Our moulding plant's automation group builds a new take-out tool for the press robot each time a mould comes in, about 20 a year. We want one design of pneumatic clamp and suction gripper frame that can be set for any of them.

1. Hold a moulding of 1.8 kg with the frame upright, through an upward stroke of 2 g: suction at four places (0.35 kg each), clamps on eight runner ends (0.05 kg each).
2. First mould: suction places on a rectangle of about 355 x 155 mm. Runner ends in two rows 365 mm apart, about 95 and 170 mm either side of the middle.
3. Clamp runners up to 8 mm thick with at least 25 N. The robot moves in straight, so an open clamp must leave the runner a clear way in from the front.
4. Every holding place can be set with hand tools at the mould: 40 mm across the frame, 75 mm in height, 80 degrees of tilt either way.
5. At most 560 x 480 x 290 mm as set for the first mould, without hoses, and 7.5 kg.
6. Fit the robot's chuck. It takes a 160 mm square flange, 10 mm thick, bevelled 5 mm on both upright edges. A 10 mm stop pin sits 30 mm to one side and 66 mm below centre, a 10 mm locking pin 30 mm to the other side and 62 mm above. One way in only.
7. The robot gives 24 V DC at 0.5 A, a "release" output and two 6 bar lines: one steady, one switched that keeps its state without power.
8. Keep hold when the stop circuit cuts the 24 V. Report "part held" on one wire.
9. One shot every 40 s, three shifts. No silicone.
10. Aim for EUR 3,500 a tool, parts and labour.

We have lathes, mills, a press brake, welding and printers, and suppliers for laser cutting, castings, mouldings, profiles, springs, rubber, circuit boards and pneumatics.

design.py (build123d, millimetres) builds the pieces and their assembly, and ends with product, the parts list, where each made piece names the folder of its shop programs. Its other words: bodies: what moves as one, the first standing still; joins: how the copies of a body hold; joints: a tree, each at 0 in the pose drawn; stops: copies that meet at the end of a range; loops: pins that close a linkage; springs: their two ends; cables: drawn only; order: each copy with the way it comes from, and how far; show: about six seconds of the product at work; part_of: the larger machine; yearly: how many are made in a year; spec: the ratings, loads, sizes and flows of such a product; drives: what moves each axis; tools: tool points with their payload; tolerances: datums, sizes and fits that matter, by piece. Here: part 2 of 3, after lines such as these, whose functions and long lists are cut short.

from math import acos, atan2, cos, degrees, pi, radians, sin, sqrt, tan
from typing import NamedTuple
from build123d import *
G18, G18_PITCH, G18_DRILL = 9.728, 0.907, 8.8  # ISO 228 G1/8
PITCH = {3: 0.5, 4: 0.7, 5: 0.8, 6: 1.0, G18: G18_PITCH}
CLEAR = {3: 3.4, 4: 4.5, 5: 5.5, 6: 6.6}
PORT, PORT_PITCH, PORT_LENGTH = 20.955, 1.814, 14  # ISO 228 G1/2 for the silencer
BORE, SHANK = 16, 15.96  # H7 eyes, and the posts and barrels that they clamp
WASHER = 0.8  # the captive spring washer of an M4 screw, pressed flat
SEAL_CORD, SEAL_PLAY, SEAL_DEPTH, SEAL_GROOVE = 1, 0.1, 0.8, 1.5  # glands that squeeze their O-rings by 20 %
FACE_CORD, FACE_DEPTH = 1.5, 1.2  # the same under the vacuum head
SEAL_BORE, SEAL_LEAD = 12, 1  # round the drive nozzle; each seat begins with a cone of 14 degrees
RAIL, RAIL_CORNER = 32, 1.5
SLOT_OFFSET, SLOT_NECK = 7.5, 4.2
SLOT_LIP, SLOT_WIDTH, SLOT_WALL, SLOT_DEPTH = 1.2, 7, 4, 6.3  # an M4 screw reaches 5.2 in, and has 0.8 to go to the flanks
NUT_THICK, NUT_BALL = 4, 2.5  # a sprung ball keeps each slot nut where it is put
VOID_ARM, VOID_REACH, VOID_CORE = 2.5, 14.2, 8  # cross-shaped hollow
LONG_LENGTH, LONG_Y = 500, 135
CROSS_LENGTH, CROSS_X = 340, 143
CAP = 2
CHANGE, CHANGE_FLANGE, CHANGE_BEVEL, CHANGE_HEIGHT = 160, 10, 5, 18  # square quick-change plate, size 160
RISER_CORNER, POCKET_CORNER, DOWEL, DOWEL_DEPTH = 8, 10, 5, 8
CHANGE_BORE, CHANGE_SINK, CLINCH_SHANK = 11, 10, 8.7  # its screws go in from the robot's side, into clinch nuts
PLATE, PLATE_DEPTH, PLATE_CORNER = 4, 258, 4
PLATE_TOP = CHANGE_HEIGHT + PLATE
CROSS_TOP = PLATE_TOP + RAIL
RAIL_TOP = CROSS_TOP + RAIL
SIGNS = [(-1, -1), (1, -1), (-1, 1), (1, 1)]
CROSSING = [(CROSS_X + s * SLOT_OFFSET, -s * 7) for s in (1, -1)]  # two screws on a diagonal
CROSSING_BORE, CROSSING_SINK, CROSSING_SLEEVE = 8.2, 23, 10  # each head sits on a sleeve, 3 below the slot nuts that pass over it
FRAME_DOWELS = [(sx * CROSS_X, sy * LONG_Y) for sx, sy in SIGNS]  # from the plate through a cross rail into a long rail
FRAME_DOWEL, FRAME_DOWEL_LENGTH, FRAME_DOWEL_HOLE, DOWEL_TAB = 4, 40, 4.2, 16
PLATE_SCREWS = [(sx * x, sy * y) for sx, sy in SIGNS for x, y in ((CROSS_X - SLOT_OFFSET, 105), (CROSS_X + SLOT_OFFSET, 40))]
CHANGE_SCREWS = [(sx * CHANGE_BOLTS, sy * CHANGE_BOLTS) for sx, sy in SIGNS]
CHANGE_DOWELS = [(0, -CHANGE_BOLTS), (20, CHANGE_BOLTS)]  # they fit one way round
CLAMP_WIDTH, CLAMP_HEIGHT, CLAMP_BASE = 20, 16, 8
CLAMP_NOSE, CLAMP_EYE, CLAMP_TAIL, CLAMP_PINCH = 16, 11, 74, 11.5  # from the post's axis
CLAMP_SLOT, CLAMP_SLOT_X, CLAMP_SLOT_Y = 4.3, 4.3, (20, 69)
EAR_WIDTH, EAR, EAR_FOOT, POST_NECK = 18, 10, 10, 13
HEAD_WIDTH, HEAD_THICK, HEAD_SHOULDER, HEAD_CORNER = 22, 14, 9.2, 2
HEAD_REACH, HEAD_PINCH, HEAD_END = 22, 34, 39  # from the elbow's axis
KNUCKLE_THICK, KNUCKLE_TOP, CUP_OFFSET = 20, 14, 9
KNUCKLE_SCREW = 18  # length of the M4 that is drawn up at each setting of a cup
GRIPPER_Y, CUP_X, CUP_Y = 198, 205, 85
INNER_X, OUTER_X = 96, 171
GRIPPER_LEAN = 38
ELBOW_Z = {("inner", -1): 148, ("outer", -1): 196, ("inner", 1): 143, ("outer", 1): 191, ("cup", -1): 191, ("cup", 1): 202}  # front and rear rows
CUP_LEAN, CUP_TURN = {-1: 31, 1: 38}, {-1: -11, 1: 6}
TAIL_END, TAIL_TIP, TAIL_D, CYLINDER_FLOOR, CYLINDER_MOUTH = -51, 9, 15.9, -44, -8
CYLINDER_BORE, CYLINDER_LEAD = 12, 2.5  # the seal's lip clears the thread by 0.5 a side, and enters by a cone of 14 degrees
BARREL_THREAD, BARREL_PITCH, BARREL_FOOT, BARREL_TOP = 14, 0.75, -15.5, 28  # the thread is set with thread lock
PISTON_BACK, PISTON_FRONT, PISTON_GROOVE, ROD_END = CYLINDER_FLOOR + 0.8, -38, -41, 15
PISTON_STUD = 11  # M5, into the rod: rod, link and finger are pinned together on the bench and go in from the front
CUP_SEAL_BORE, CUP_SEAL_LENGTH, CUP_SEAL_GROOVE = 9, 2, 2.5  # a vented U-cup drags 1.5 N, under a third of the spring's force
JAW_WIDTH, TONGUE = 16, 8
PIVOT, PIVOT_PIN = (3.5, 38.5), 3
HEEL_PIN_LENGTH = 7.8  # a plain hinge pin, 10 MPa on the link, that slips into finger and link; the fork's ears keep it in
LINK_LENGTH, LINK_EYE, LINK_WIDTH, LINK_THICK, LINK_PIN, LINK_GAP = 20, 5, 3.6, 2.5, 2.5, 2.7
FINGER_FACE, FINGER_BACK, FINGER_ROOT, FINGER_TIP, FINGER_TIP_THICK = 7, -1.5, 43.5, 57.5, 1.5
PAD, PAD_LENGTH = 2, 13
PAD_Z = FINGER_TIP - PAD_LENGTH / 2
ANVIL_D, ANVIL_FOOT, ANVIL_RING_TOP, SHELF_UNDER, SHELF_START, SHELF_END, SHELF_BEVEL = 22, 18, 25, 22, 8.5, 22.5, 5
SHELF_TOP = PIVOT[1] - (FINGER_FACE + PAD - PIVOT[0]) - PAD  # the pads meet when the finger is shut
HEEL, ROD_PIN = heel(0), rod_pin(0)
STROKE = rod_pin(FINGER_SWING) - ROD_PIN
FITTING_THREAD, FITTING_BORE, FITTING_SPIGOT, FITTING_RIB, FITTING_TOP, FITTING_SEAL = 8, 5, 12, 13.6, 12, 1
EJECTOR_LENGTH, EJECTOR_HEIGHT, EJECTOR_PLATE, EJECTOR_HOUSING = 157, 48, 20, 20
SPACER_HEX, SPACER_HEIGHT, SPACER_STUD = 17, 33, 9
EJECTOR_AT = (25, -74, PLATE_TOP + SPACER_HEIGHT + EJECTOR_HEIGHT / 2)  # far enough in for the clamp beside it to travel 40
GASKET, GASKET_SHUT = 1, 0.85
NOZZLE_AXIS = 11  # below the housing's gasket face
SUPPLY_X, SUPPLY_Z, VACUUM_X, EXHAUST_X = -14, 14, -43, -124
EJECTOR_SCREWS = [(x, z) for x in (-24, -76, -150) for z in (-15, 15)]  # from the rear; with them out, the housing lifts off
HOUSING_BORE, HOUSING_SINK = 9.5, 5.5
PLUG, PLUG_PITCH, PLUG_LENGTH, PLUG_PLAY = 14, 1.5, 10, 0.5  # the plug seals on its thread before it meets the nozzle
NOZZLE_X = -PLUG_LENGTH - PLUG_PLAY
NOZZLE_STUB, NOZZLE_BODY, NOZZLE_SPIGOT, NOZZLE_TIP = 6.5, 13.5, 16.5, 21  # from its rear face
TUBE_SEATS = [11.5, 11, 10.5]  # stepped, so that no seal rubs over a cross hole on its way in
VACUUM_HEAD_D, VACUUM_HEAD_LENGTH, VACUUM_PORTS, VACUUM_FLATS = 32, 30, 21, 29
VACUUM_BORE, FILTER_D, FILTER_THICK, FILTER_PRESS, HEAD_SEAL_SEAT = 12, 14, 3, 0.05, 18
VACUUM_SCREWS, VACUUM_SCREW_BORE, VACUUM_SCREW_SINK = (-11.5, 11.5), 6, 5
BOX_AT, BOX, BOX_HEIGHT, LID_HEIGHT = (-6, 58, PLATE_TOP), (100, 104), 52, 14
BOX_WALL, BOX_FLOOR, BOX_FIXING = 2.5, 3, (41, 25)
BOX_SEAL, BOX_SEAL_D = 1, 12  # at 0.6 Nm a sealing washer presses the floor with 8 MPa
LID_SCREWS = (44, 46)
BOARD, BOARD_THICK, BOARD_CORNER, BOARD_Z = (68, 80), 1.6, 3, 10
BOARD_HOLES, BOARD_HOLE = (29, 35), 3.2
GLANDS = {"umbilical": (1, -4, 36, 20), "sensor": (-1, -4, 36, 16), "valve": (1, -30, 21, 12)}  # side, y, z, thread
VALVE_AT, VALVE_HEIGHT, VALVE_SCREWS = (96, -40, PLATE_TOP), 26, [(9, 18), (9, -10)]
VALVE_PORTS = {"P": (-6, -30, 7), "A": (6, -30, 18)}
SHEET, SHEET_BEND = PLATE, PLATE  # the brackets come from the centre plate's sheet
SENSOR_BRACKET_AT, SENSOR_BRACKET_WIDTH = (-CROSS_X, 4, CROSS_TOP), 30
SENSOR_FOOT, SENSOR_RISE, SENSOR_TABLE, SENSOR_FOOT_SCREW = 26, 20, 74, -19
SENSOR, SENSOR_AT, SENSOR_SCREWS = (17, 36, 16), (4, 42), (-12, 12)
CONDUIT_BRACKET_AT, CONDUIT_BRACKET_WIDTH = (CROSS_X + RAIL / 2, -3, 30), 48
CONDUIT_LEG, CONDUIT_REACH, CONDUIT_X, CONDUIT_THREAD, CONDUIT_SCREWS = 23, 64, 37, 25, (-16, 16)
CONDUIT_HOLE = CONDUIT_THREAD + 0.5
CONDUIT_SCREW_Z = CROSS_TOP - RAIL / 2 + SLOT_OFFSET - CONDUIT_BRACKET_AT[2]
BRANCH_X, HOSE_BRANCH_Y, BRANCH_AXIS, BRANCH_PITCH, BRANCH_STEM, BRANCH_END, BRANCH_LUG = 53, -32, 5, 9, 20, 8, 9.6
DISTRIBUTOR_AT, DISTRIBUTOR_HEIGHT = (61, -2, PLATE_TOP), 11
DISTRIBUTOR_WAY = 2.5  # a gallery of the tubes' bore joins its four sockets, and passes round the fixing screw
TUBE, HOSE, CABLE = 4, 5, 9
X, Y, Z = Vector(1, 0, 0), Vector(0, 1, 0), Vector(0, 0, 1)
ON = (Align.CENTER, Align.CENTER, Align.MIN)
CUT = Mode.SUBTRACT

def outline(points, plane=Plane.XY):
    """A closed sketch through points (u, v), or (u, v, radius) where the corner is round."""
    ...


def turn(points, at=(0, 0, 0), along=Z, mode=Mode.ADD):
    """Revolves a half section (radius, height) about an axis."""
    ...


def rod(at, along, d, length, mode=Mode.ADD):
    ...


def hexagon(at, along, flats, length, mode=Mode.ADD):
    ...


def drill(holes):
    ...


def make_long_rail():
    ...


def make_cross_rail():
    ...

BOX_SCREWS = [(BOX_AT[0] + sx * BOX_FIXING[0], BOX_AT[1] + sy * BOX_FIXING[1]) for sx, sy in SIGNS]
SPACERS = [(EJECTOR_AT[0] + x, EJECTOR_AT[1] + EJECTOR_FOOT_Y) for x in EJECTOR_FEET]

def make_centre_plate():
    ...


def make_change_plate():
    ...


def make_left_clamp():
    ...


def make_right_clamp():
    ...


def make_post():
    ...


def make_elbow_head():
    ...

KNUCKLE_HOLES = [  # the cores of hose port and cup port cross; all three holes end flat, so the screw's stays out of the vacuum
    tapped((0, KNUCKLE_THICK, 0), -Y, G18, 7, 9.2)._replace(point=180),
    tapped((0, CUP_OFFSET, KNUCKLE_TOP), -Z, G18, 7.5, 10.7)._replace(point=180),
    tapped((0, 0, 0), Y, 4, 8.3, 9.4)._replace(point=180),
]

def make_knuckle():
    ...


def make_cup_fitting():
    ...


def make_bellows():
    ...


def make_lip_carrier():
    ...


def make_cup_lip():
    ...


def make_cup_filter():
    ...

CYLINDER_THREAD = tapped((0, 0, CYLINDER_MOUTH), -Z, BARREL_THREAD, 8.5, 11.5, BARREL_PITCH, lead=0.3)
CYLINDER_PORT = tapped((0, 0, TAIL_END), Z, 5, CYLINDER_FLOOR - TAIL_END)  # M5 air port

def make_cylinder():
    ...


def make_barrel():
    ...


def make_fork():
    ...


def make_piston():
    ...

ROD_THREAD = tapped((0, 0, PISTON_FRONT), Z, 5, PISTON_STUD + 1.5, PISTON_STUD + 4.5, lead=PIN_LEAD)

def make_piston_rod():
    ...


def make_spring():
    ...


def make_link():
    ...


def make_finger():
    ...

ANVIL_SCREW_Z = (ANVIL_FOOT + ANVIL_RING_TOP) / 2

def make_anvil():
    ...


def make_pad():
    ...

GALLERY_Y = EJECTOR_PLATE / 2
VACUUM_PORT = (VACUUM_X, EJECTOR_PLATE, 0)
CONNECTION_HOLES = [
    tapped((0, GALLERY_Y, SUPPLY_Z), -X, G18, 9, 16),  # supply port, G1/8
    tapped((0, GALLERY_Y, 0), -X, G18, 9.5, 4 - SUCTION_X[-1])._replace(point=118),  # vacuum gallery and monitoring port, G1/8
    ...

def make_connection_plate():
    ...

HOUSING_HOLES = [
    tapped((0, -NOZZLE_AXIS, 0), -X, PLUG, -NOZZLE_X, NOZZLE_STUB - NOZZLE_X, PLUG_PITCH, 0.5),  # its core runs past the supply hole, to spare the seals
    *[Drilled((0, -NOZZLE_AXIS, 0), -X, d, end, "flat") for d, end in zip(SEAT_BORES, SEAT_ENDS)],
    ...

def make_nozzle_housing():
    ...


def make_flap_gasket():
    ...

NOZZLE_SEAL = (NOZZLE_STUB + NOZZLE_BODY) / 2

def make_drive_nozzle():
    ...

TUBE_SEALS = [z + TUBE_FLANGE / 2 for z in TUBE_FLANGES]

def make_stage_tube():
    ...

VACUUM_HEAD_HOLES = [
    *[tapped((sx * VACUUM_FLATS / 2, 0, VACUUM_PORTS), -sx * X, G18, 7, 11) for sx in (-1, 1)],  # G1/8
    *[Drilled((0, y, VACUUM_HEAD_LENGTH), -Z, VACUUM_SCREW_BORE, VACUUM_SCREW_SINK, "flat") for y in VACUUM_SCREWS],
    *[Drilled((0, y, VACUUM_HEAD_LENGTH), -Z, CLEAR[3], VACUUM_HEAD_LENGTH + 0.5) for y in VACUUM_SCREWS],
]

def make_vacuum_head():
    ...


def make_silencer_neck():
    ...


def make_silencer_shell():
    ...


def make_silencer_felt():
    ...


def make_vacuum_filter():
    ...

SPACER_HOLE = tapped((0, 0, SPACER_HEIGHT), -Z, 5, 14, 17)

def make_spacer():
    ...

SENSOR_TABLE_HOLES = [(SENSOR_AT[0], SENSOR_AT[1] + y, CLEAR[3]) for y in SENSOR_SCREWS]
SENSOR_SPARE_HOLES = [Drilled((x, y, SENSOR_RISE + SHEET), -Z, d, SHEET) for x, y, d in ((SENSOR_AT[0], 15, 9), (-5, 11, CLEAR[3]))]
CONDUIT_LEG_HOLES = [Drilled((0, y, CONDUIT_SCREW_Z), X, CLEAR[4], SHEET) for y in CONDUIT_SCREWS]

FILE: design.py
def make_sensor_bracket():
    with BuildPart() as bracket:
        t, r = SHEET, SHEET_BEND
        side = [(-SENSOR_FOOT, 0), (0, 0, r + t), (0, SENSOR_RISE, r), (SENSOR_TABLE, SENSOR_RISE), (SENSOR_TABLE, SENSOR_RISE + t),
            (-t, SENSOR_RISE + t, r + t), (-t, t, r), (-SENSOR_FOOT, t)]
        extrude(outline(side, Plane.YZ), SENSOR_BRACKET_WIDTH / 2, both=True)
        for sx in (-1, 1):
            rod((sx * SLOT_OFFSET, SENSOR_FOOT_SCREW, 0), Z, CLEAR[4], t, CUT)
        for x, y, d in SENSOR_TABLE_HOLES:
            rod((x, y, SENSOR_RISE), Z, d, t, CUT)
        drill(SENSOR_SPARE_HOLES)
    return bracket.part


def make_conduit_bracket():
    with BuildPart() as bracket:
        t, r = SHEET, SHEET_BEND
        side = [(0, CONDUIT_LEG), (0, 0, r + t), (CONDUIT_REACH, 0), (CONDUIT_REACH, t), (t, t, r), (t, CONDUIT_LEG)]
        extrude(outline(side, Plane.XZ), CONDUIT_BRACKET_WIDTH / 2, both=True)
        rod((CONDUIT_X, 0, 0), Z, CONDUIT_HOLE, t, CUT)
        drill(CONDUIT_LEG_HOLES)
    return bracket.part


def make_signal_board():
    with BuildPart() as board:
        with BuildSketch():
            RectangleRounded(*BOARD, BOARD_CORNER)
            with GridLocations(2 * BOARD_HOLES[0], 2 * BOARD_HOLES[1], 2, 2):
                Circle(BOARD_HOLE / 2, mode=CUT)
        extrude(amount=BOARD_THICK)
    return board.part


# ================================================================ bought parts
def cap_screw(d, length):
    head, key = {3: (5.5, 2.5), 4: (7, 3), 5: (8.5, 4), 6: (10, 5)}[d]
    with BuildPart() as screw:
        turn([(0, -length), (0.38 * d, -length), (d / 2, 0.12 * d - length), (d / 2, 0), (head / 2, 0),
            (head / 2, 0.9 * d), (head / 2 - 0.1 * d, d), (0, d)])
        hexagon((0, 0, d), -Z, key, 0.55 * d, CUT)
    return screw.part


def set_screw(d, length, key):
    """Also a DIN 906 plug, whose taper is left off"""
    with BuildPart() as screw:
        turn([(0, -length), (d / 2 - 0.36, -length), (d / 2, 0.36 - length), (d / 2, 0), (0, 0)])
        hexagon((0, 0, 0), -Z, key, 0.4 * length, CUT)
    return screw.part


def dowel(d, length):
    with BuildPart() as pin:
        rod((0, 0, 0), Z, d, length)
        chamfer(pin.edges().filter_by(GeomType.CIRCLE), 0.1 * d)
    return pin.part


def ring(bore, outside, length):
    """A washer, sealing ring or sleeve."""
    with BuildPart() as part:
        rod((0, 0, 0), Z, outside, length)
        rod((0, 0, 0), Z, bore, length, CUT)
    return part.part


def make_clinch_nut():
    with BuildPart() as nut:
        turn([(3, -0.9), (CLINCH_SHANK / 2, -0.9), (CLINCH_SHANK / 2, 0), (5.5, 0), (5.5, 4), (3, 4)])
    return nut.part


def make_piston_seal():
    with BuildPart() as cup:  # its two lips face the air, and spread 0.15 into bore and groove
        inner, outer, half = CUP_SEAL_BORE / 2, CYLINDER_BORE / 2, CUP_SEAL_LENGTH / 2
        turn([(inner, half), (inner - 0.15, -half), (inner + 0.3, -half), ((inner + outer) / 2, 0),
            (outer - 0.3, -half), (outer + 0.15, -half), (outer - 0.1, half)])
    return cup.part


def slot_nut(d, holes):
    """Lies along x under the lips of a slot whose face is z = 0."""
    with BuildPart() as nut:
        side = [(SLOT_WIDTH / 2 - 0.2, -SLOT_LIP), (SLOT_WIDTH / 2 - 0.2, 0.1 - SLOT_WALL), (1.5, -SLOT_LIP - NUT_THICK)]
        extrude(outline(side + [(-u, v) for u, v in reversed(side)], Plane.YZ), max(holes) + 5.5, both=True)
        for x in holes:
            rod((x, 0, 0), -Z, d, SLOT_DEPTH, CUT)
        with Locations((0 if len(holes) > 1 else 3.8, 0, NUT_BALL / 2 - SLOT_DEPTH)):
            Sphere(NUT_BALL / 2)
    return nut.part


def make_end_cap():
    with BuildPart() as cap:
        with BuildSketch():
            RectangleRounded(RAIL, RAIL, RAIL_CORNER)
        extrude(amount=CAP)
        grip, root = VOID_CORE + 0.04, VOID_CORE - 0.6  # three barbs, drawn as the rail's core bends them
        barbs = [point for z in (-1.5, -4, -6.5) for point in ((root, z), (grip, z), (grip, z - 0.8), (root, z - 2))]
        turn([(VOID_CORE - 2, 0), (root, 0), *barbs, (VOID_CORE - 2, -8.5)])
    return cap.part


def o_ring(bore, cord=SEAL_CORD):
    with BuildPart() as seal:
        Torus((bore + cord) / 2, cord / 2)
    return seal.part


def straight_fitting(thread, tube, flats, length):
    with BuildPart() as fitting:
        reach = 4 if thread == 5 else 6
        rod((0, 0, 0), -Z, thread, reach)
        hexagon((0, 0, 0), Z, flats, 4)
        turn([(0, 4), (flats / 2 - 0.2, 4), (flats / 2 - 0.2, length - 2), (tube / 2 + 0.8, length - 2), (tube / 2 + 0.8, length - 1),
            (tube / 2 + 1.6, length - 1), (tube / 2 + 1.6, length), (0, length)])
        rod((0, 0, length), -Z, tube + 0.2, length - 2, CUT)
        rod((0, 0, -reach), Z, 0.5 * thread, length, CUT)
    return fitting.part


def elbow_fitting(thread, tube, flats, height, length):
    """The stud points down, the tube leaves along x."""
    with BuildPart() as fitting:
        reach, body = (4, 8) if thread == 5 else (6, 10.5)
        rod((0, 0, 0), -Z, thread, reach)
        hexagon((0, 0, 0), Z, flats, 3)
        rod((0, 0, 0), Z, body, height)
        with Locations((0, 0, height)):
            Sphere(body / 2 + 0.4)
        rod((0, 0, height), X, body - 1, length)
        if thread == G18:
            hexagon((length - 10, 0, height), X, 11, 8)
        rod((length, 0, height), -X, tube + 0.2, length, CUT)
        rod((0, 0, -reach), Z, 0.5 * thread - 0.2, reach + height + 1, CUT)
    return fitting.part


def branch(feed, tube):
    """Push-in Y: the stem takes the feed and points to -y, and the fixing hole lies between the two outlets."""
    with BuildPart() as body:
        half = BRANCH_PITCH / 2
        rod((0, -BRANCH_STEM, BRANCH_AXIS), Y, 9, 11)
        for sx in (-1, 1):
            rod((sx * half, -11, BRANCH_AXIS), Y, 8.6, 9.5 + BRANCH_END)
            rod((sx * half, 0, BRANCH_AXIS), Y, 7.4, BRANCH_END)
        with Locations((0, -6, 0)):
            Box(6.4, 2 * 9.4, BRANCH_LUG, align=ON)
        rod((0, 0, 0), Z, 3.2, BRANCH_LUG, CUT)
        rod((0, -BRANCH_STEM, BRANCH_AXIS), Y, feed + 0.2, 12, CUT)
        for sx in (-1, 1):
            rod((sx * half, BRANCH_END, BRANCH_AXIS), -Y, tube + 0.2, BRANCH_END + 9.5, CUT)
        rod((-half, -8.5, BRANCH_AXIS), X, 2.5, BRANCH_PITCH, CUT)
    return body.part


STEM_ELBOW = (5, 12)  # out from the branch, and to its mouth


def stem_elbow(tube):
    with BuildPart() as elbow:
        out, length = STEM_ELBOW
        rod((0, 0, 0), -Z, tube + 0.24, 9)
        rod((0, 0, 0), Z, 7.6, out)
        with Locations((0, 0, out)):
            Sphere(4.6)
        rod((0, 0, out), X, 8.6, length)
        rod((length, 0, out), -X, tube + 0.2, length, CUT)
        rod((0, 0, -9), Z, 2.5, 10 + out, CUT)
    return elbow.part


DISTRIBUTOR_PORTS = [((0, 17, 5), Y), ((-14, 5, 5), -X), ((-4.5, -15, 5), -Y), ((4.5, -15, 5), -Y)]


def make_distributor():
    with BuildPart() as body:
        with BuildSketch():
            RectangleRounded(18, 20, 3)
        extrude(amount=DISTRIBUTOR_HEIGHT)
        for at, way in DISTRIBUTOR_PORTS:
            rod(at, -way, 8.4, 8)
        for at, way in DISTRIBUTOR_PORTS:
            rod(at, -way, TUBE + 0.2, 10, CUT)
        inlet, (side, _), *outlets = DISTRIBUTOR_PORTS
        rod(side, X, DISTRIBUTOR_WAY, max(at[0] for at, _ in outlets) + DISTRIBUTOR_WAY - side[0], CUT)
        for at, way in (inlet, *outlets):
            rod(at, -way, DISTRIBUTOR_WAY, abs(at[1] - side[1]), CUT)
        rod((0, 0, 0), Z, 3.2, DISTRIBUTOR_HEIGHT, CUT)
    return body.part


def make_valve():
    with BuildPart() as valve:
        with BuildSketch():
            with Locations((1, -10)):
                RectangleRounded(26, 40, 1.5)
            with Locations((-1, 20)):  # the coil
                RectangleRounded(30, 21, 2)
            with Locations((11, 33)):
                Rectangle(6, 7)
        extrude(amount=VALVE_HEIGHT)
        for x, y in VALVE_SCREWS:
            rod((x, y, 0), Z, CLEAR[4], VALVE_HEIGHT, CUT)
        for at in VALVE_PORTS.values():
            rod(at, Y, 5, 6, CUT)
        rod((-3, 21, VALVE_HEIGHT), Z, 5, 1)  # manual override
    return valve.part


SWITCH_LENGTH, SWITCH_DROP, SWITCH_KNOB = 30, 12, 19


def make_vacuum_switch():
    """In line: the G1/8 stud points down, the hose leaves along x, the lead along -y."""
    with BuildPart() as switch:
        rod((0, 0, 0), -Z, G18, 6)
        hexagon((0, 0, 0), Z, 13, 4)
        rod((0, 0, 4), Z, 11, SWITCH_LENGTH - 4)
        with Locations((0, 0, SWITCH_LENGTH)):
            Sphere(5.8)
        rod((0, 0, SWITCH_LENGTH), X, 9.6, SWITCH_DROP)
        rod((0, 0, SWITCH_KNOB), -X, 8.5, 11)
        rod((0, 0, SWITCH_KNOB), -Y, 6, 8)
        rod((SWITCH_DROP, 0, SWITCH_LENGTH), -X, HOSE + 0.2, SWITCH_DROP, CUT)
        rod((0, 0, -6), Z, 4.6, SWITCH_LENGTH + 7, CUT)
    return switch.part


def make_part_sensor():
    with BuildPart() as sensor:
        Box(*SENSOR, align=ON)
        chamfer(sensor.edges().filter_by(Axis.X).group_by(Axis.Z)[-1], 2)
        rod((-3, SENSOR[1] / 2, 9), Y, 8, 5)  # M8 socket
        rod((5.5, 13, SENSOR[2]), -Z, 3, 1, CUT)  # range trimmer
        for y in SENSOR_SCREWS:
            rod((0, y, 0), Z, 3, 6, CUT)
    return sensor.part


def make_sensor_window():
    with BuildPart() as window:
        with BuildSketch(Plane.XY.offset(SENSOR[2])):
            with Locations((-2, 1)):
                RectangleRounded(9, 29, 2)
        extrude(amount=2)
        for y in (-5, 7):
            rod((-2, y, SENSOR[2] + 2), -Z, 6, 0.6, CUT)
    return window.part


def make_sensor_plug():
    with BuildPart() as plug:
        turn([(4.02, 0), (5, 0), (5, 8), (4, 8), (3.2, 14), (2.1, 14), (2.1, 5), (4.02, 5)])
    return plug.part


def make_box():
    with BuildPart() as box:
        with BuildSketch():
            RectangleRounded(*BOX, 4)
        extrude(amount=BOX_HEIGHT)
        with BuildSketch(Plane.XY.offset(BOX_FLOOR)):
            Rectangle(BOX[0] - 2 * BOX_WALL, BOX[1] - 2 * BOX_WALL)
            with GridLocations(2 * LID_SCREWS[0] + 4, 2 * LID_SCREWS[1] + 4, 2, 2):
                RectangleRounded(14, 14, 4, mode=CUT)
        extrude(amount=BOX_HEIGHT, mode=CUT)
        for sx, sy in SIGNS:
            rod((sx * BOARD_HOLES[0], sy * BOARD_HOLES[1], BOX_FLOOR), Z, 7, BOARD_Z - BOX_FLOOR)
            rod((sx * BOARD_HOLES[0], sy * BOARD_HOLES[1], BOARD_Z), -Z, 3, 7, CUT)
            rod((sx * LID_SCREWS[0], sy * LID_SCREWS[1], BOX_HEIGHT), -Z, 4, 12, CUT)
            rod((sx * BOX_FIXING[0], sy * BOX_FIXING[1], 0), Z, CLEAR[4], BOX_FLOOR, CUT)
        for side, y, z, thread in GLANDS.values():
            rod((side * BOX[0] / 2, y, z), -side * X, thread + 0.3, BOX_WALL, CUT)
    return box.part


LID_SINK = 7


def make_lid():
    with BuildPart() as lid:
        with BuildSketch():
            RectangleRounded(*BOX, 4)
        extrude(amount=LID_HEIGHT)
        fillet(lid.edges().group_by(Axis.Z)[-1], 1.5)
        with BuildSketch():
            Rectangle(BOX[0] - 2 * BOX_WALL, BOX[1] - 2 * BOX_WALL)
            with GridLocations(2 * LID_SCREWS[0] + 4, 2 * LID_SCREWS[1] + 4, 2, 2):
                RectangleRounded(15, 15, 4, mode=CUT)
        extrude(amount=LID_HEIGHT - BOX_WALL, mode=CUT)
        with Locations((0, 0, LID_HEIGHT)):
            with GridLocations(2 * LID_SCREWS[0], 2 * LID_SCREWS[1], 2, 2):
                CounterBoreHole(CLEAR[4] / 2, 4, LID_SINK)
    return lid.part


GLAND_SIZES = {  # thread: across flats, length, and the holes (x, d) of its seal, one for each cable
    20: (24, 22, [(0, CABLE)]), 16: (19, 19, [(2, 3.5), (-2, 3)]), 12: (15, 16, [(1.2, 1.5), (-1.2, 1.5)]),
}


def gland(thread):
    flats, length, holes = GLAND_SIZES[thread]
    with BuildPart() as body:
        turn([(0, -8), (thread / 2, -8), (thread / 2, 0), (flats / 2 - 1, 0), (flats / 2 - 1, length - 4),
            (flats / 2 - 0.3, length - 4), (flats / 2 - 3, length), (0, length)])
        hexagon((0, 0, 0), Z, flats, 4)
        hexagon((0, 0, 6.5), Z, flats, length - 10.5)
        for x, d in holes:
            rod((x, 0, -8), Z, d + 0.1, length + 8, CUT)
    return body.part


def locknut(thread):
    with BuildPart() as nut:
        hexagon((0, 0, 0), Z, GLAND_SIZES[thread][0] + 1, 4.5)
        rod((0, 0, 0), Z, thread, 4.5, CUT)
    return nut.part


CONDUIT_DROP, CONDUIT_MOUTH, CONDUIT_TOP, SLEEVE = 16, 30, 13, 20


def make_conduit_elbow():
    with BuildPart() as elbow:
        rod((0, 0, 0), Z, CONDUIT_THREAD, CONDUIT_TOP)
        rod((0, 0, 0), -Z, 32, 3)
        rod((0, 0, 0), -Z, 24, CONDUIT_DROP)
        with Locations((0, 0, -CONDUIT_DROP)):
            Sphere(13)
        rod((0, 0, -CONDUIT_DROP), -Y, 25, CONDUIT_MOUTH)
        rod((0, 0, CONDUIT_TOP), -Z, SLEEVE + 1, CONDUIT_TOP + CONDUIT_DROP, CUT)
        rod((0, -CONDUIT_MOUTH, -CONDUIT_DROP), Y, SLEEVE + 0.4, CONDUIT_MOUTH, CUT)
    return elbow.part


def make_conduit_nut():
    with BuildPart() as nut:
        turn([(CONDUIT_THREAD / 2, 0), (19, 0), (19, 2.5), (16.5, 2.5), (16.5, 8), (15.5, 9), (CONDUIT_THREAD / 2, 9)])
    return nut.part


def make_robot_plug():
    with BuildPart() as plug:  # hybrid plug: six contacts and two air lines
        turn([(SLEEVE / 2 + 0.2, -6), (11.5, -6), (11.5, 10), (10, 10), (10, 14), (9, 14), (9, 4), (0, 4), (0, 0), (SLEEVE / 2 + 0.2, 0)])
    return plug.part


TIE_BAND, TIE_HEAD = (0.8, 2.5), 4


def cable_tie(d, lines=2):
    """Drawn tight round lines that lie side by side along z."""
    with BuildPart() as tie:
        with BuildSketch():
            RectangleRounded(lines * d + 2 * TIE_BAND[0], d + 2 * TIE_BAND[0], d / 2 + TIE_BAND[0] - 0.1)
            with Locations(((lines * d + TIE_HEAD) / 2, 1)):
                Rectangle(TIE_HEAD, TIE_HEAD)
            RectangleRounded(lines * d, d, d / 2 - 0.1, mode=CUT)
        extrude(amount=TIE_BAND[1] / 2, both=True)
    return tie.part


# ================================================================ places
def at(place, x=0.0, y=0.0, z=0.0):
    """A point of a piece, in the tool's frame."""
    return (place * Pos(x, y, z)).position


def way(place, direction):
    return at(place, *direction) - place.position


def facing(origin, z_dir, x_dir=None):
    return Plane(origin=origin, x_dir=x_dir, z_dir=z_dir).location


class Arm:
    """One post with its clamp. kind: inner, outer or cup; sx, sy: the quarter of the frame."""

    def __init__(self, n, kind, sx, sy):
        self.n, self.kind, self.sx, self.sy = n, kind, sx, sy
        cup = kind == "cup"
        x, y = sx * {"inner": INNER_X, "outer": OUTER_X, "cup": CUP_X}[kind], sy * (CUP_Y if cup else GRIPPER_Y)
        to_rail = sy if cup else -sy
        self.clamp = Pos(x, y, RAIL_TOP) * Rot(0, 0, 90 - 90 * to_rail)
        self.hand = to_rail * (-sx if kind == "inner" else sx)
        self.nut = Pos(x, sy * (LONG_Y - SLOT_OFFSET if cup else LONG_Y + SLOT_OFFSET), RAIL_TOP)
        self.pinch = self.clamp * facing((self.hand * CLAMP_WIDTH / 2, -CLAMP_PINCH, CLAMP_HEIGHT / 2), self.hand * X)
        self.post = Pos(x, y, ELBOW_Z[kind, sy]) * Rot(0, 0, 90 + 90 * sy + (sx * sy * CUP_TURN[sy] if cup else 0))
        self.out = -sx * sy  # the post's own x toward the end of the rail
        self.lean = CUP_LEAN[sy] if cup else GRIPPER_LEAN
        self.elbow = self.post * Rot(0, -self.out * self.lean, 0)
        self.washer = self.post * facing((0, -EAR, 0), -Y)
        self.elbow_screw = self.washer * Pos(0, 0, WASHER)
        if cup:
            self.cup = self.elbow * Pos(0, CUP_OFFSET, KNUCKLE_TOP + FITTING_SEAL)
            self.port = self.post * facing((0, KNUCKLE_THICK, 0), Y, (self.out, 0, -0.8))
        else:
            self.head = self.elbow * Rot(0, 90 - 90 * self.out, 0)
            self.head_screw = self.head * facing((HEAD_PINCH, -HEAD_WIDTH / 2, 0), -Y)
            self.gripper = self.elbow * Pos(self.out * HEAD_REACH, 0, 0) * Rot(0, 0, 90)
            self.port = self.gripper * facing((0, 0, TAIL_END), -Z, -X)


ARMS = [Arm(n, kind, sx, sy) for n, (kind, (sx, sy)) in enumerate(((kind, signs) for kind in ("outer", "inner", "cup") for signs in SIGNS), 1)]
OUTERS, INNERS, CUPS = ARMS[:4], ARMS[4:8], ARMS[8:]
GRIPPERS = OUTERS + INNERS

LONG_RAILS = [Pos(0, sy * LONG_Y, RAIL_TOP - RAIL / 2) * Rot(0, 0, 90 - 90 * sy) for sy in (-1, 1)]
CROSS_RAILS = [Pos(sx * CROSS_X, 0, CROSS_TOP - RAIL / 2) * Rot(0, 0, 90) for sx in (-1, 1)]
END_CAPS = [rail * facing((s * length / 2, 0, 0), s * X, Y) for rails, length in ((LONG_RAILS, LONG_LENGTH), (CROSS_RAILS, CROSS_LENGTH))
    for rail in rails for s in (-1, 1)]
CROSSINGS = [(sx * x, sy * (LONG_Y + y)) for sx, sy in SIGNS for x, y in CROSSING]
SENSOR_BRACKET, CONDUIT_BRACKET = Pos(SENSOR_BRACKET_AT), Pos(CONDUIT_BRACKET_AT)
SENSOR_PLACE = SENSOR_BRACKET * Pos(*SENSOR_AT, SENSOR_RISE + SHEET)
SENSOR_PLUG = SENSOR_PLACE * facing((-3, SENSOR[1] / 2, 9), Y)
CONDUIT = CONDUIT_BRACKET * Pos(CONDUIT_X, 0, 0)
BRACKET_SEATS = [SENSOR_BRACKET * facing((sx * SLOT_OFFSET, SENSOR_FOOT_SCREW, 0), Z, Y)
    for sx in (-1, 1)] + [CONDUIT_BRACKET * facing((0, y, CONDUIT_SCREW_Z), X, Y) for y in CONDUIT_SCREWS]
PLATE_SEATS = [facing((x, y, PLATE_TOP), -Z, Y) for x, y in PLATE_SCREWS]
CROSSING_SEATS = [Pos(x, y, RAIL_TOP - CROSSING_SINK + CROSSING_SLEEVE) for x, y in CROSSINGS]
CLAMP_SEATS = [a.nut * Pos(sx * CLAMP_SLOT_X, 0, CLAMP_BASE) for a in ARMS for sx in (-1, 1)]
SLOT_NUTS = PLATE_SEATS + [facing((x, y, CROSS_TOP), Z, Y) for x, y in CROSSINGS] + BRACKET_SEATS
TUBE_BRANCHES = [Pos(sx * BRANCH_X, sy * (LONG_Y + SLOT_OFFSET), RAIL_TOP) * Rot(0, 0, 90 - 90 * sy)
    for sx, sy in SIGNS]
FEED = Pos(CROSS_X - SLOT_OFFSET, 100, CROSS_TOP) * Rot(0, 0, 90)
HOSE_BRANCHES = [Pos(sx * (CROSS_X + SLOT_OFFSET), HOSE_BRANCH_Y, CROSS_TOP) * Rot(0, 0, -90 * sx) for sx in (-1, 1)]
BRANCHES = [*TUBE_BRANCHES, FEED, *HOSE_BRANCHES]
ELBOWED = {1: X, 3: -X, 4: X}  # the tube branches that are fed through an elbow, and where it points
STEM_ELBOWS = [facing(at(TUBE_BRANCHES[n - 1], 0, -BRANCH_STEM, BRANCH_AXIS), way(TUBE_BRANCHES[n - 1], -Y), out) for n, out in ELBOWED.items()]
HOSE_ELBOW = facing(at(HOSE_BRANCHES[1], 0, -BRANCH_STEM, BRANCH_AXIS), -X, -Y)

EJECTOR = Pos(EJECTOR_AT)
HOUSING = EJECTOR * Pos(0, -GASKET_SHUT, 0)
NOZZLE = HOUSING * facing((NOZZLE_X, -NOZZLE_AXIS, 0), -X, Z)
STAGE_TUBE = NOZZLE * Pos(0, 0, NOZZLE_BODY)
VACUUM_HEAD = EJECTOR * facing(VACUUM_PORT, Y, X)
SILENCER = EJECTOR * facing((EXHAUST_X, EJECTOR_PLATE, 0), Y, X)
SWITCH = facing(at(VACUUM_HEAD, -VACUUM_FLATS / 2, 0, VACUUM_PORTS), -X, -Z)
HOSE_FITTINGS = [EJECTOR * facing((0, GALLERY_Y, SUPPLY_Z), X), VACUUM_HEAD * facing((VACUUM_FLATS / 2, 0, VACUUM_PORTS), X)]
VALVE, BOX_PLACE, DISTRIBUTOR = Pos(VALVE_AT), Pos(BOX_AT), Pos(DISTRIBUTOR_AT)
VALVE_FITTINGS = [VALVE * facing(port, -Y) for port in VALVE_PORTS.values()]
GLAND_PLACES = [BOX_PLACE * facing((side * BOX[0] / 2, y, z), side * X, Y) for side, y, z, thread in GLANDS.values()]
LOCKNUTS = [place * facing((0, 0, -BOX_WALL), -Z, X) for place in GLAND_PLACES]
ROBOT_PLUG = facing((-103, 247, 11.5), (-1, -0.05, 0))

# Each pair of blue tubes leaves its branch side by side, with three ties; (x, y, z) in the quarter's own signs.
TRUNK = {-1: [((52, 174, 88), (0, 1, -0.2)), ((54, 204, 80), (0.1, 1, -0.2)), ((66, 239, 76), (0.6, 1, 0))],
    1: [((52, 172, 88), (0, 1, -0.3)), ((55, 200, 78), (0.35, 1, -0.35)), ((76, 226, 70), (1, 0.5, -0.1))]}


def quarter(sx, sy, point):
    x, y, z = point
    return Vector(sx * x, sy * y, z)


def tie_places(sx, sy):
    return [facing(quarter(sx, sy, p), quarter(sx, sy, d), quarter(sx, sy, d).cross(Z) * -sx * sy) for p, d in TRUNK[sy]]


HOSE_TIES = {sx: [facing((sx * x, HOSE_BRANCH_Y, CROSS_TOP + BRANCH_AXIS), sx * X, Y) for x in (182, 201)] for sx in (-1, 1)}
TUBE_TIES = [place for sx, sy in SIGNS for place in tie_places(sx, sy)]
CABLE_TIE = facing((CROSS_X, 55, 68), (-1, 0, -0.25), -Y)
BUNDLE, BUNDLE_TIE = 18, CONDUIT * Pos(1, 0, CONDUIT_TOP + 3) * Rot(0, 0, 150)  # round the cable and both air hoses

if __name__ == "__main__":
    long_rail, cross_rail, end_cap = make_long_rail(), make_cross_rail(), make_end_cap()
    left_clamp, right_clamp, post, elbow_head, knuckle = make_left_clamp(), make_right_clamp(), make_post(), make_elbow_head(), make_knuckle()
    cylinder, barrel, fork, piston, piston_rod, spring = make_cylinder(), make_barrel(), make_fork(), make_piston(), make_piston_rod(), make_spring()
    link, finger, anvil, pad, piston_seal = make_link(), make_finger(), make_anvil(), make_pad(), make_piston_seal()
    cup_fitting, bellows, lip_carrier, cup_lip, cup_filter = make_cup_fitting(), make_bellows(), make_lip_carrier(), make_cup_lip(), make_cup_filter()
    spacer, tube_tie, hose_tie, clinch_nut = make_spacer(), cable_tie(TUBE), cable_tie(HOSE), make_clinch_nut()
    washer, sleeve = ring(4.1, 7.6, WASHER), ring(4.3, 7.5, CROSSING_SLEEVE)
    box_seal, cup_seal = ring(4.1, BOX_SEAL_D, BOX_SEAL), ring(10, 13.5, FITTING_SEAL)
    nut_m3, nut_m4, nut_twin = slot_nut(3, [0]), slot_nut(4, [0]), slot_nut(4, [-CLAMP_SLOT_X, CLAMP_SLOT_X])
    m3, m4 = {length: cap_screw(3, length) for length in (8, 14, 30)}, {length: cap_screw(4, length) for length in (8, 10, 14, 16, 18, 20, 25, 30)}
    m5x16, m5x25, m6x16, grub = cap_screw(5, 16), cap_screw(5, 25), cap_screw(6, 16), set_screw(3, 3, 1.5)
    pivot_pin, plate_dowel = dowel(PIVOT_PIN, JAW_WIDTH), dowel(DOWEL, PLATE + DOWEL_DEPTH)
    rod_dowel, heel_needle, frame_dowel = dowel(LINK_PIN, 8), dowel(LINK_PIN, HEEL_PIN_LENGTH), dowel(FRAME_DOWEL, FRAME_DOWEL_LENGTH)
    tube_fitting, tube_elbow, cup_elbow = straight_fitting(5, TUBE, 8, 10), elbow_fitting(5, TUBE, 8, 7, 14), elbow_fitting(G18, HOSE, 13, 11, 23)
    hose_fitting, valve_fitting = straight_fitting(G18, HOSE, 12, 14), straight_fitting(5, HOSE, 9, 11)
    tube_branch, hose_branch, tube_stem = branch(TUBE, TUBE), branch(HOSE, HOSE), stem_elbow(TUBE)
    link_lean = degrees(atan2(HEEL[1] - ROD_PIN, HEEL[0]))

    assembly = Compound(children=[
        Pos(0, 0, 0) * make_change_plate(),  # Change plate-1
        Pos(0, 0, CHANGE_HEIGHT) * make_centre_plate(),  # Centre plate-1
        *[Pos(x, y, PLATE_TOP) * clinch_nut for x, y in CHANGE_SCREWS],  # Clinch nut
        *[facing((x, y, CHANGE_SINK), -Z) * m6x16 for x, y in CHANGE_SCREWS],  # Change screw
        *[Pos(x, y, CHANGE_HEIGHT - DOWEL_DEPTH) * plate_dowel for x, y in CHANGE_DOWELS],  # Plate dowel
        *[Pos(x, y, CHANGE_HEIGHT) * frame_dowel for x, y in FRAME_DOWELS],  # Frame dowel
        *[place * cross_rail for place in CROSS_RAILS],  # Cross rail
        *[place * long_rail for place in LONG_RAILS],  # Long rail
        *[place * end_cap for place in END_CAPS],  # End cap
        *[place * nut_m4 for place in SLOT_NUTS],  # Slot nut
        *[place * Pos(0, 0, PLATE) * washer for place in PLATE_SEATS],  # Plate washer
        *[place * Pos(0, 0, PLATE + WASHER) * m4[10] for place in PLATE_SEATS],  # Plate screw
        *[place * Pos(0, 0, -CROSSING_SLEEVE) * sleeve for place in CROSSING_SEATS],  # Crossing sleeve
        *[place * washer for place in CROSSING_SEATS],  # Crossing washer
        *[place * Pos(0, 0, WASHER) * m4[25] for place in CROSSING_SEATS],  # Crossing screw
        *[a.clamp * left_clamp for a in ARMS if a.hand < 0],  # Left clamp
        *[a.clamp * right_clamp for a in ARMS if a.hand > 0],  # Right clamp
        *[a.nut * nut_twin for a in ARMS],  # Twin slot nut
        *[place * washer for place in CLAMP_SEATS],  # Clamp washer
        *[place * Pos(0, 0, WASHER) * m4[14] for place in CLAMP_SEATS],  # Clamp screw
        *[a.pinch * m4[20] for a in ARMS],  # Pinch screw
        *[a.post * post for a in ARMS],  # Post
        *[a.head * elbow_head for a in GRIPPERS],  # Elbow head
        *[a.washer * washer for a in GRIPPERS],  # Elbow washer
        *[a.elbow_screw * m4[20] for a in GRIPPERS],  # Elbow screw
        *[a.head_screw * m4[20] for a in GRIPPERS],  # Head screw
        *[a.gripper * barrel for a in GRIPPERS],  # Barrel
        *[a.gripper * cylinder for a in GRIPPERS],  # Cylinder
        *[a.gripper * fork for a in GRIPPERS],  # Fork
        *[a.gripper * piston for a in GRIPPERS],  # Piston
        *[a.gripper * piston_rod for a in GRIPPERS],  # Piston rod
        *[a.gripper * Pos(0, 0, PISTON_GROOVE) * piston_seal for a in GRIPPERS],  # Piston seal
        *[a.gripper * Pos(0, 0, PISTON_FRONT) * spring for a in GRIPPERS],  # Spring
        *[a.gripper * Pos(0, LINK_THICK / 2, ROD_PIN) * Rot(90, 0, link_lean) * link for a in GRIPPERS],  # Link
        *[a.gripper * facing((0, -4, ROD_PIN), Y) * rod_dowel for a in GRIPPERS],  # Rod pin
        *[a.gripper * facing((HEEL[0], -HEEL_PIN_LENGTH / 2, HEEL[1]), Y) * heel_needle for a in GRIPPERS],  # Heel pin
        *[a.gripper * facing((PIVOT[0], -JAW_WIDTH / 2, PIVOT[1]), Y) * pivot_pin for a in GRIPPERS],  # Pivot pin
        *[a.gripper * finger for a in GRIPPERS],  # Finger
        *[a.gripper * facing((FINGER_FACE, 0, PAD_Z), X, Z) * pad for a in GRIPPERS],  # Finger pad
        *[a.gripper * anvil for a in GRIPPERS],  # Anvil
        *[a.gripper * Pos(SHELF_END - PAD_LENGTH / 2, 0, SHELF_TOP) * pad for a in GRIPPERS],  # Anvil pad
        *[a.gripper * facing((-SHANK / 2 - 3, 0, ANVIL_SCREW_Z), -X) * grub for a in GRIPPERS],  # Anvil screw
        *[a.port * tube_fitting for a in OUTERS],  # Tube fitting
        *[a.port * tube_elbow for a in INNERS],  # Tube elbow
        *[a.elbow * knuckle for a in CUPS],  # Knuckle
        *[a.washer * washer for a in CUPS],  # Knuckle washer
        *[a.elbow_screw * m4[KNUCKLE_SCREW] for a in CUPS],  # Knuckle screw
        *[a.port * cup_elbow for a in CUPS],  # Hose elbow
        *[a.cup * Pos(0, 0, -FITTING_SEAL) * cup_seal for a in CUPS],  # Cup seal
        *[a.cup * cup_fitting for a in CUPS],  # Cup fitting
        *[a.cup * bellows for a in CUPS],  # Bellows
        *[a.cup * lip_carrier for a in CUPS],  # Lip carrier
        *[a.cup * cup_lip for a in CUPS],  # Cup lip
        *[a.cup * cup_filter for a in CUPS],  # Cup filter
        EJECTOR * make_connection_plate(),  # Connection plate-1
        EJECTOR * Pos(0, (GASKET - GASKET_SHUT) / 2, 0) * Rot(90, 0, 0) * make_flap_gasket(),  # Flap gasket-1
        HOUSING * make_nozzle_housing(),  # Nozzle housing-1
        *[EJECTOR * facing((x, EJECTOR_PLATE - HOUSING_SINK, z), Y) * m5x25 for x, z in EJECTOR_SCREWS],  # Housing screw
        NOZZLE * make_drive_nozzle(),  # Drive nozzle-1
        STAGE_TUBE * make_stage_tube(),  # Stage tube-1
        NOZZLE * Pos(0, 0, NOZZLE_SEAL) * o_ring(SEAL_BORE - 2 * SEAL_CORD),  # Nozzle seal-1
        STAGE_TUBE * Pos(0, 0, TUBE_SEALS[0]) * o_ring(TUBE_SEATS[0] - 2 * SEAL_CORD),  # First stage seal-1
        STAGE_TUBE * Pos(0, 0, TUBE_SEALS[1]) * o_ring(TUBE_SEATS[1] - 2 * SEAL_CORD),  # Second stage seal-1
        STAGE_TUBE * Pos(0, 0, TUBE_SEALS[2]) * o_ring(TUBE_SEATS[2] - 2 * SEAL_CORD),  # Third stage seal-1
        HOUSING * facing((0, -NOZZLE_AXIS, 0), X) * set_screw(PLUG, PLUG_LENGTH, 7),  # Nozzle plug-1
        EJECTOR * facing((0, GALLERY_Y, 0), X) * set_screw(G18, 8, 5),  # Gallery plug-1
        VACUUM_HEAD * make_vacuum_head(),  # Vacuum head-1
        VACUUM_HEAD * Pos(0, 0, -FILTER_THICK) * make_vacuum_filter(),  # Vacuum filter-1
        VACUUM_HEAD * Pos(0, 0, -FACE_DEPTH / 2) * o_ring(FILTER_D, FACE_CORD),  # Vacuum seal-1
        *[VACUUM_HEAD * Pos(0, y, VACUUM_HEAD_LENGTH - VACUUM_SCREW_SINK) * m3[30] for y in VACUUM_SCREWS],  # Vacuum screw
        SILENCER * make_silencer_neck(),  # Silencer neck-1
        SILENCER * make_silencer_shell(),  # Silencer shell-1
        SILENCER * make_silencer_felt(),  # Silencer felt-1
        *[facing((x, y, PLATE_TOP + SPACER_HEIGHT), -Z) * spacer for x, y in SPACERS],  # Spacer
        *[facing((x, y, CHANGE_HEIGHT), -Z) * m5x16 for x, y in SPACERS],  # Ejector screw
        *[place * hose_fitting for place in HOSE_FITTINGS],  # Hose fitting
        SWITCH * make_vacuum_switch(),  # Vacuum switch-1
        VALVE * make_valve(),  # Valve-1
        *[VALVE * Pos(x, y, VALVE_HEIGHT) * m4[30] for x, y in VALVE_SCREWS],  # Valve screw
        *[place * valve_fitting for place in VALVE_FITTINGS],  # Valve fitting
        *[place * tube_branch for place in TUBE_BRANCHES],  # Tube branch
        FEED * branch(HOSE, TUBE),  # Feed branch-1
        *[place * hose_branch for place in HOSE_BRANCHES],  # Hose branch
        *[place * nut_m3 for place in BRANCHES],  # Branch nut
        *[place * Pos(0, 0, BRANCH_LUG) * m3[14] for place in BRANCHES],  # Branch screw
        *[place * tube_stem for place in STEM_ELBOWS],  # Stem elbow
        HOSE_ELBOW * stem_elbow(HOSE),  # Hose stem elbow-1
        DISTRIBUTOR * make_distributor(),  # Distributor-1
        DISTRIBUTOR * Pos(0, 0, DISTRIBUTOR_HEIGHT) * m3[14],  # Distributor screw-1
        BOX_PLACE * make_box(),  # Box-1
        *[Pos(x, y, PLATE_TOP + BOX_FLOOR) * box_seal for x, y in BOX_SCREWS],  # Box seal
        *[Pos(x, y, PLATE_TOP + BOX_FLOOR + BOX_SEAL) * m4[8] for x, y in BOX_SCREWS],  # Box screw
        BOX_PLACE * Pos(0, 0, BOARD_Z) * make_signal_board(),  # Signal board-1
        *[BOX_PLACE * Pos(sx * BOARD_HOLES[0], sy * BOARD_HOLES[1], BOARD_Z + BOARD_THICK) * m3[8] for sx, sy in SIGNS],  # Board screw
        BOX_PLACE * Pos(0, 0, BOX_HEIGHT) * make_lid(),  # Lid-1
        *[BOX_PLACE * Pos(sx * LID_SCREWS[0], sy * LID_SCREWS[1], BOX_HEIGHT + LID_HEIGHT - LID_SINK) * m4[16] for sx, sy in SIGNS],  # Lid screw
        GLAND_PLACES[0] * gland(20),  # Umbilical gland-1
        GLAND_PLACES[1] * gland(16),  # Sensor gland-1
        GLAND_PLACES[2] * gland(12),  # Valve gland-1
        LOCKNUTS[0] * locknut(20),  # Umbilical locknut-1
        LOCKNUTS[1] * locknut(16),  # Sensor locknut-1
        LOCKNUTS[2] * locknut(12),  # Valve locknut-1
        SENSOR_BRACKET * make_sensor_bracket(),  # Sensor bracket-1
        SENSOR_PLACE * make_part_sensor(),  # Part sensor-1
        SENSOR_PLACE * make_sensor_window(),  # Sensor window-1
        SENSOR_PLUG * make_sensor_plug(),  # Sensor plug-1
        *[SENSOR_PLACE * facing((0, y, -SHEET), -Z) * m3[8] for y in SENSOR_SCREWS],  # Sensor screw
        CONDUIT_BRACKET * make_conduit_bracket(),  # Conduit bracket-1
        *[place * Pos(0, 0, SHEET) * washer for place in BRACKET_SEATS],  # Bracket washer
        *[place * Pos(0, 0, SHEET + WASHER) * m4[10] for place in BRACKET_SEATS],  # Bracket screw
        CONDUIT * make_conduit_elbow(),  # Conduit elbow-1
        CONDUIT * Pos(0, 0, SHEET) * make_conduit_nut(),  # Conduit nut-1
        ROBOT_PLUG * make_robot_plug(),  # Robot plug-1
        *[place * tube_tie for place in TUBE_TIES],  # Tube tie
        *[place * hose_tie for place in HOSE_TIES[-1] + HOSE_TIES[1]],  # Hose tie
        CABLE_TIE * cable_tie(CABLE, 1),  # Cable tie-1
        BUNDLE_TIE * cable_tie(BUNDLE, 1),  # Bundle tie-1
    ])


# ================================================================ pieces
def made(name, material, finish, **more):
    return {name: {"folder": name.lower().replace(" ", "_"), "material": material, "finish": finish, **more}}


def bought(name, what, material, finish, grams, **more):
    return {name: {"bought": what, "material": material, "finish": finish, "grams": grams, **more}}


def thread(male, d, start, end, pitch=None):
    return {"male": male, "d": d, "pitch": pitch or PITCH[d], "from": list(start), "to": list(end)}


def stud(d, length, pitch=None):
    return [thread(True, d, (0, 0, 0), (0, 0, -length), pitch)]


def taps(holes):
    return [thread(False, h.d, h.at, Vector(h.at) + h.along * h.length, h.step) for h in holes if h.kind == "tap"]


AL, RAIL_ALLOY, SHEET_ALLOY, FINGER_ALLOY = "aluminium 6061-T6", "aluminium 6063-T6", "aluminium 5052-H32", "aluminium 7075-T6"
POM, NBR, BRONZE = "acetal (POM)", "rubber NBR", "phosphor bronze"
SPRING_STEEL = "stainless steel 304"  # hard-drawn spring wire 1.4310
SILVER, BLACK = "aluminium", "#1c1c1e anodised"
BLACK_PLASTIC, GREY_PLASTIC, BOX_GREY, NICKEL = "#1a1a1a plastic", "#c4c6c6 plastic", "#bfc1c1 plastic", "nickel"
CUP = "bellows suction cup 42 mm, 2.5 folds, polyurethane 60/30 Shore, with filter disc"
ENCLOSURE = "enclosure 100 x 104 x 66, polycarbonate, IP65, with foamed-in lid seal and brass thread inserts"
PUMP = "three-stage vacuum ejector, 4 to 6 bar, 110 Nl/min, -85 kPa, G1/8 supply, flange port with mesh strainer, G1/2 exhaust, brass inserts"
MUFFLER = "screw-in through-flow silencer G1/2, 50 x 88"
PHOTOCELL = "diffuse optical sensor 24 V DC, PNP, 30 mA, M8 socket, M3 brass inserts"
NUT_THREAD = lambda d, x=0: thread(False, d, (x, 0, -SLOT_LIP), (x, 0, -SLOT_LIP - NUT_THICK))
WASHERED = {"Plate": 10, "Bracket": 10, "Clamp": 14, "Knuckle": KNUCKLE_SCREW, "Elbow": 20, "Crossing": 25}  # M4 screws that come with a captive washer
# These have no spring washer, and come with a dry nylon locking patch (DIN 267-28). No liquid locker is used on or near plastics
STANDARD = {
    "Board screw": "ISO4762 M3x8", "Sensor screw": "ISO4762 M3x8", "Branch screw": "ISO4762 M3x14", "Distributor screw": "ISO4762 M3x14",
    "Vacuum screw": "ISO4762 M3x30", "Box screw": "ISO4762 M4x8", "Lid screw": "ISO4762 M4x16", "Pinch screw": "ISO4762 M4x20",
    "Head screw": "ISO4762 M4x20", "Valve screw": "ISO4762 M4x30", "Ejector screw": "ISO4762 M5x16", "Change screw": "ISO4762 M6x16",
    "Anvil screw": "ISO4026 M3x3",
}
STANDARD |= {"Clinch nut": "CLINCH M6", "Plate dowel": "ISO2338 5x12", "Frame dowel": "ISO2338 4x40", "Pivot pin": "ISO2338 3x16",
    "Rod pin": "ISO2338 2.5x8", "Vacuum seal": "ORING 14x1.5"}
PIECES = {
    **made("Change plate", AL, SILVER), **made("Centre plate", SHEET_ALLOY, SILVER),
    **made("Cross rail", RAIL_ALLOY, SILVER), **made("Long rail", RAIL_ALLOY, SILVER),
    **made("Left clamp", AL, SILVER), **made("Right clamp", AL, SILVER), **made("Post", AL, SILVER), **made("Elbow head", AL, SILVER),
    **made("Barrel", AL, SILVER, threads=[thread(True, BARREL_THREAD, (0, 0, BARREL_FOOT), (0, 0, CYLINDER_MOUTH - 1.5), BARREL_PITCH)]),
    **made("Cylinder", AL, BLACK, threads=taps([CYLINDER_THREAD, CYLINDER_PORT])), **made("Fork", AL, BLACK),
    **made("Piston", POM, "white plastic", threads=[thread(True, 5, (0, 0, PISTON_FRONT + PISTON_STUD), (0, 0, PISTON_FRONT + 1.5))]),
    **made("Piston rod", POM, "white plastic", threads=taps([ROD_THREAD])),
    **made("Spring", SPRING_STEEL, "steel"), **made("Link", BRONZE, "bronze"),
    **made("Finger", FINGER_ALLOY, BLACK), **made("Anvil", AL, BLACK),
    "Finger pad": made("Pad", NBR, "#14539c rubber")["Pad"], "Anvil pad": made("Pad", NBR, "#14539c rubber")["Pad"],
    **made("Knuckle", AL, SILVER, threads=taps(KNUCKLE_HOLES)),
    **made("Cup fitting", AL, BLACK, threads=[thread(True, G18, (0, 0, -FITTING_THREAD), (0, 0, -1.5))]),
    **made("Vacuum head", AL, BLACK, threads=taps(VACUUM_HEAD_HOLES)),
    **made("Spacer", AL, SILVER, threads=[thread(True, 5, (0, 0, -SPACER_STUD), (0, 0, -1.5)), *taps([SPACER_HOLE])]),
    **made("Sensor bracket", SHEET_ALLOY, SILVER), **made("Conduit bracket", SHEET_ALLOY, SILVER), **made("Signal board", "FR4", "green plastic"),
    **{name: {"bought": what, "finish": "black rubber" if what.startswith("ORING") else "zinc steel"} for name, what in STANDARD.items()},
    **bought("End cap", "barbed end cap for 32 x 32 rail", "PA6", BLACK_PLASTIC, 3),
    **{k: v for name, length in WASHERED.items() for what in [f"socket cap screw M4 x {length} with captive spring washer, DIN 6900-3"] for k, v in {
        **bought(f"{name} screw", what, "steel", "zinc steel", round(1 + 0.1 * length, 1), threads=stud(4, length)),
        **bought(f"{name} washer", what, "spring steel", "zinc steel", 0.2)}.items()},
    **bought("Crossing sleeve", f"spacer sleeve 4.3 x 7.5 x {CROSSING_SLEEVE}", "steel", "zinc steel", 2.3),
    **bought("Heel pin", f"needle roller DIN 5402, {LINK_PIN} x {HEEL_PIN_LENGTH}", "bearing steel 100Cr6", "steel", 0.3),
    **bought("Box seal", f"bonded sealing washer for M4, 4.1 x {BOX_SEAL_D} x {BOX_SEAL}", "steel", "zinc steel", 0.6),
    **bought("Cup seal", "sealing ring DIN 7603 A, 10 x 13.5 x 1", "aluminium", SILVER, 0.2),
    **bought("Piston seal", "pneumatic U-cup seal 9 x 12 x 2, greased", NBR, "black rubber", 0.1),
    **bought("Slot nut", "slot nut M4 with sprung ball", "steel", "zinc steel", 1.7, threads=[NUT_THREAD(4)]),
    **bought("Branch nut", "slot nut M3 with sprung ball", "steel", "zinc steel", 1.8, threads=[NUT_THREAD(3)]),
    **bought("Twin slot nut", "slot nut 2 x M4 with sprung ball", "steel", "zinc steel", 2.8,
        threads=[NUT_THREAD(4, sx * CLAMP_SLOT_X) for sx in (-1, 1)]),
    **bought("Tube fitting", "push-in fitting M5 with seal, 4 mm tube", "brass", "brass", 3, threads=stud(5, 4)),
    **bought("Tube elbow", "push-in swivel elbow M5 with seal, 4 mm tube", "brass", NICKEL, 5, threads=stud(5, 4)),
    **bought("Hose elbow", "swivel elbow G1/8 with seal and union nut, 5 mm hose", "brass", NICKEL, 18, threads=stud(G18, 6)),
    **bought("Hose fitting", "push-in fitting G1/8 with seal, 5 mm hose", "brass", NICKEL, 9, threads=stud(G18, 6)),
    **bought("Valve fitting", "push-in fitting M5 with seal, 5 mm hose", "brass", NICKEL, 4, threads=stud(5, 4)),
    # The next four are one bought cup, and the sensor and its window one bought sensor; they are drawn apart by colour
    **bought("Bellows", CUP, "rubber", "#0a5c36 rubber", 9), **bought("Lip carrier", CUP, "rubber", "#17924e rubber", 2),
    **bought("Cup lip", CUP, "rubber", "#f2d80c rubber", 3), **bought("Cup filter", CUP, "PP", "#cfe6dc plastic", 0.3),
    **bought("Connection plate", PUMP, "PA6-GF30", "#12a06a plastic", 175, threads=taps(CONNECTION_HOLES)),
    **bought("Nozzle housing", PUMP, "PA6-GF30", "#1c1c1e plastic", 140, threads=taps(HOUSING_HOLES)),
    **bought("Flap gasket", PUMP, NBR, "black rubber", 8), **bought("Housing screw", PUMP, "steel", "zinc steel", 5, threads=stud(5, 25)),
    **bought("Drive nozzle", PUMP, "brass", "brass", 9), **bought("Stage tube", PUMP, POM, "white plastic", 5),
    **{f"{name} seal": bought("Seal", PUMP, NBR, "black rubber", 0.1)["Seal"] for name in ("Nozzle", "First stage", "Second stage", "Third stage")},
    **bought("Nozzle plug", PUMP, "brass", "brass", 10, threads=stud(PLUG, PLUG_LENGTH, PLUG_PITCH)),
    **bought("Gallery plug", PUMP, "brass", NICKEL, 4, threads=stud(G18, 8)), **bought("Vacuum filter", PUMP, "stainless steel 304", "steel", 0.5),
    **bought("Silencer neck", MUFFLER, "PA6", "#262422 plastic", 22, threads=stud(PORT, PORT_LENGTH, PORT_PITCH)),
    **bought("Silencer shell", MUFFLER, "PA6", "#262422 plastic", 52), **bought("Silencer felt", MUFFLER, "felt", "grey felt", 14),
    **bought("Vacuum switch", "in-line swivel vacuum switch G1/8 with seal, 24 V DC, PNP, 20 mA, set to -70 kPa", "PBT-GF30", GREY_PLASTIC, 15,
        threads=stud(G18, 6)),
    **bought("Valve", "3/2 solenoid valve M5, pilot-operated, normally open, 170 Nl/min, 24 V DC 2 W, 8 bar", "aluminium", "#1c1c1e paint", 85,
        threads=[thread(False, 5, p, Vector(p) + Y * 6) for p in VALVE_PORTS.values()]),
    **bought("Tube branch", "push-in Y, 4 mm tube", "PBT-GF30", GREY_PLASTIC, 5),
    **bought("Feed branch", "reducing push-in Y, 5 mm hose to 2 x 4 mm tube", "PBT-GF30", GREY_PLASTIC, 5),
    **bought("Hose branch", "push-in Y, 5 mm hose", "PBT-GF30", GREY_PLASTIC, 5),
    **bought("Stem elbow", "plug-in elbow, 4 mm tube", "PBT-GF30", GREY_PLASTIC, 2),
    **bought("Hose stem elbow", "plug-in elbow, 5 mm hose", "PBT-GF30", GREY_PLASTIC, 2),
    **bought("Distributor", "push-in distributor, 4 x 4 mm tube", "PBT-GF30", GREY_PLASTIC, 8),
    **bought("Box", ENCLOSURE, "PC", BOX_GREY, 125, threads=[
        thread(False, d, (sx * x, sy * y, z), (sx * x, sy * y, z - depth)) for sx, sy in SIGNS
            for d, (x, y), z, depth in ((3, BOARD_HOLES, BOARD_Z, 7), (4, LID_SCREWS, BOX_HEIGHT, 12))]),
    **bought("Lid", ENCLOSURE, "PC", "#d2d4d4 plastic", 50),
    **{k: v for (name, (*_, d)), grams in zip(GLANDS.items(), (10, 7, 4)) for k, v in {
        **bought(f"{name.title()} gland", f"cable gland M{d} x 1.5 with a {len(GLAND_SIZES[d][2])}-hole seal", "PA6", "#a9adad plastic", grams,
            threads=stud(d, 8, 1.5)),
        **bought(f"{name.title()} locknut", f"gland locknut M{d} x 1.5", "PA6", "#a9adad plastic", 2,
            threads=[thread(False, d, (0, 0, 0), (0, 0, 4.5), 1.5)])}.items()},
    **bought("Part sensor", PHOTOCELL, "ABS", "#1766ad plastic", 18,
        threads=[thread(False, 3, (0, y, 0), (0, y, 6))
            for y in SENSOR_SCREWS] + [thread(True, 8, (-3, SENSOR[1] / 2, 9), (-3, SENSOR[1] / 2 + 5, 9), 1)]),
    **bought("Sensor window", PHOTOCELL, "acrylic", "#101014 plastic", 1),
    **bought("Sensor plug", "cable plug M8, 3 poles", "brass", NICKEL, 5, threads=[thread(False, 8, (0, 0, 0), (0, 0, 5), 1)]),
    **bought("Conduit elbow", "conduit elbow M25 x 1.5 that clamps a 20 mm sleeve", "PA6", "#1e2024 plastic", 22,
        threads=[thread(True, CONDUIT_THREAD, (0, 0, 0), (0, 0, CONDUIT_TOP), 1.5)]),
    **bought("Conduit nut", "flanged locknut M25 x 1.5", "PA6", "#50535a plastic", 6,
        threads=[thread(False, CONDUIT_THREAD, (0, 0, 0), (0, 0, 9), 1.5)]),
    **bought("Robot plug", "hybrid plug, 6 poles 24 V 4 A and two air lines", "PA6", BLACK_PLASTIC, 25),
    **{f"{name} tie": bought("Tie", "cable tie 2.5 mm", "PA6", BLACK_PLASTIC, 0.2)["Tie"] for name in ("Tube", "Hose", "Cable", "Bundle")},
}


# ================================================================ motion
def copies(name, count, first=1):
    return [f"{name}-{n}" for n in range(first, first + count)]


def clamp_of(arm):
    return f"{'Left' if arm.hand < 0 else 'Right'} clamp-{[a for a in ARMS if a.hand == arm.hand].index(arm) + 1}"


def fitting_of(arm):
    return f"Tube fitting-{arm.n}" if arm.kind == "outer" else f"Tube elbow-{arm.n - len(OUTERS)}"


def joint(name, kind, on, moves, point, axis, **more):
    return {"name": name, "type": kind, "on": on, "moves": moves, "at": list(point), "axis": list(axis), **more}


BODIES, JOINTS, JOINS, STOPS, LOOPS, SPRINGS, DRIVES, TOOLS = {"frame": []}, [], [], [], [], [], [], []
AIR_BAR = 6
FULL_STROKE = int(STROKE * 100) / 100
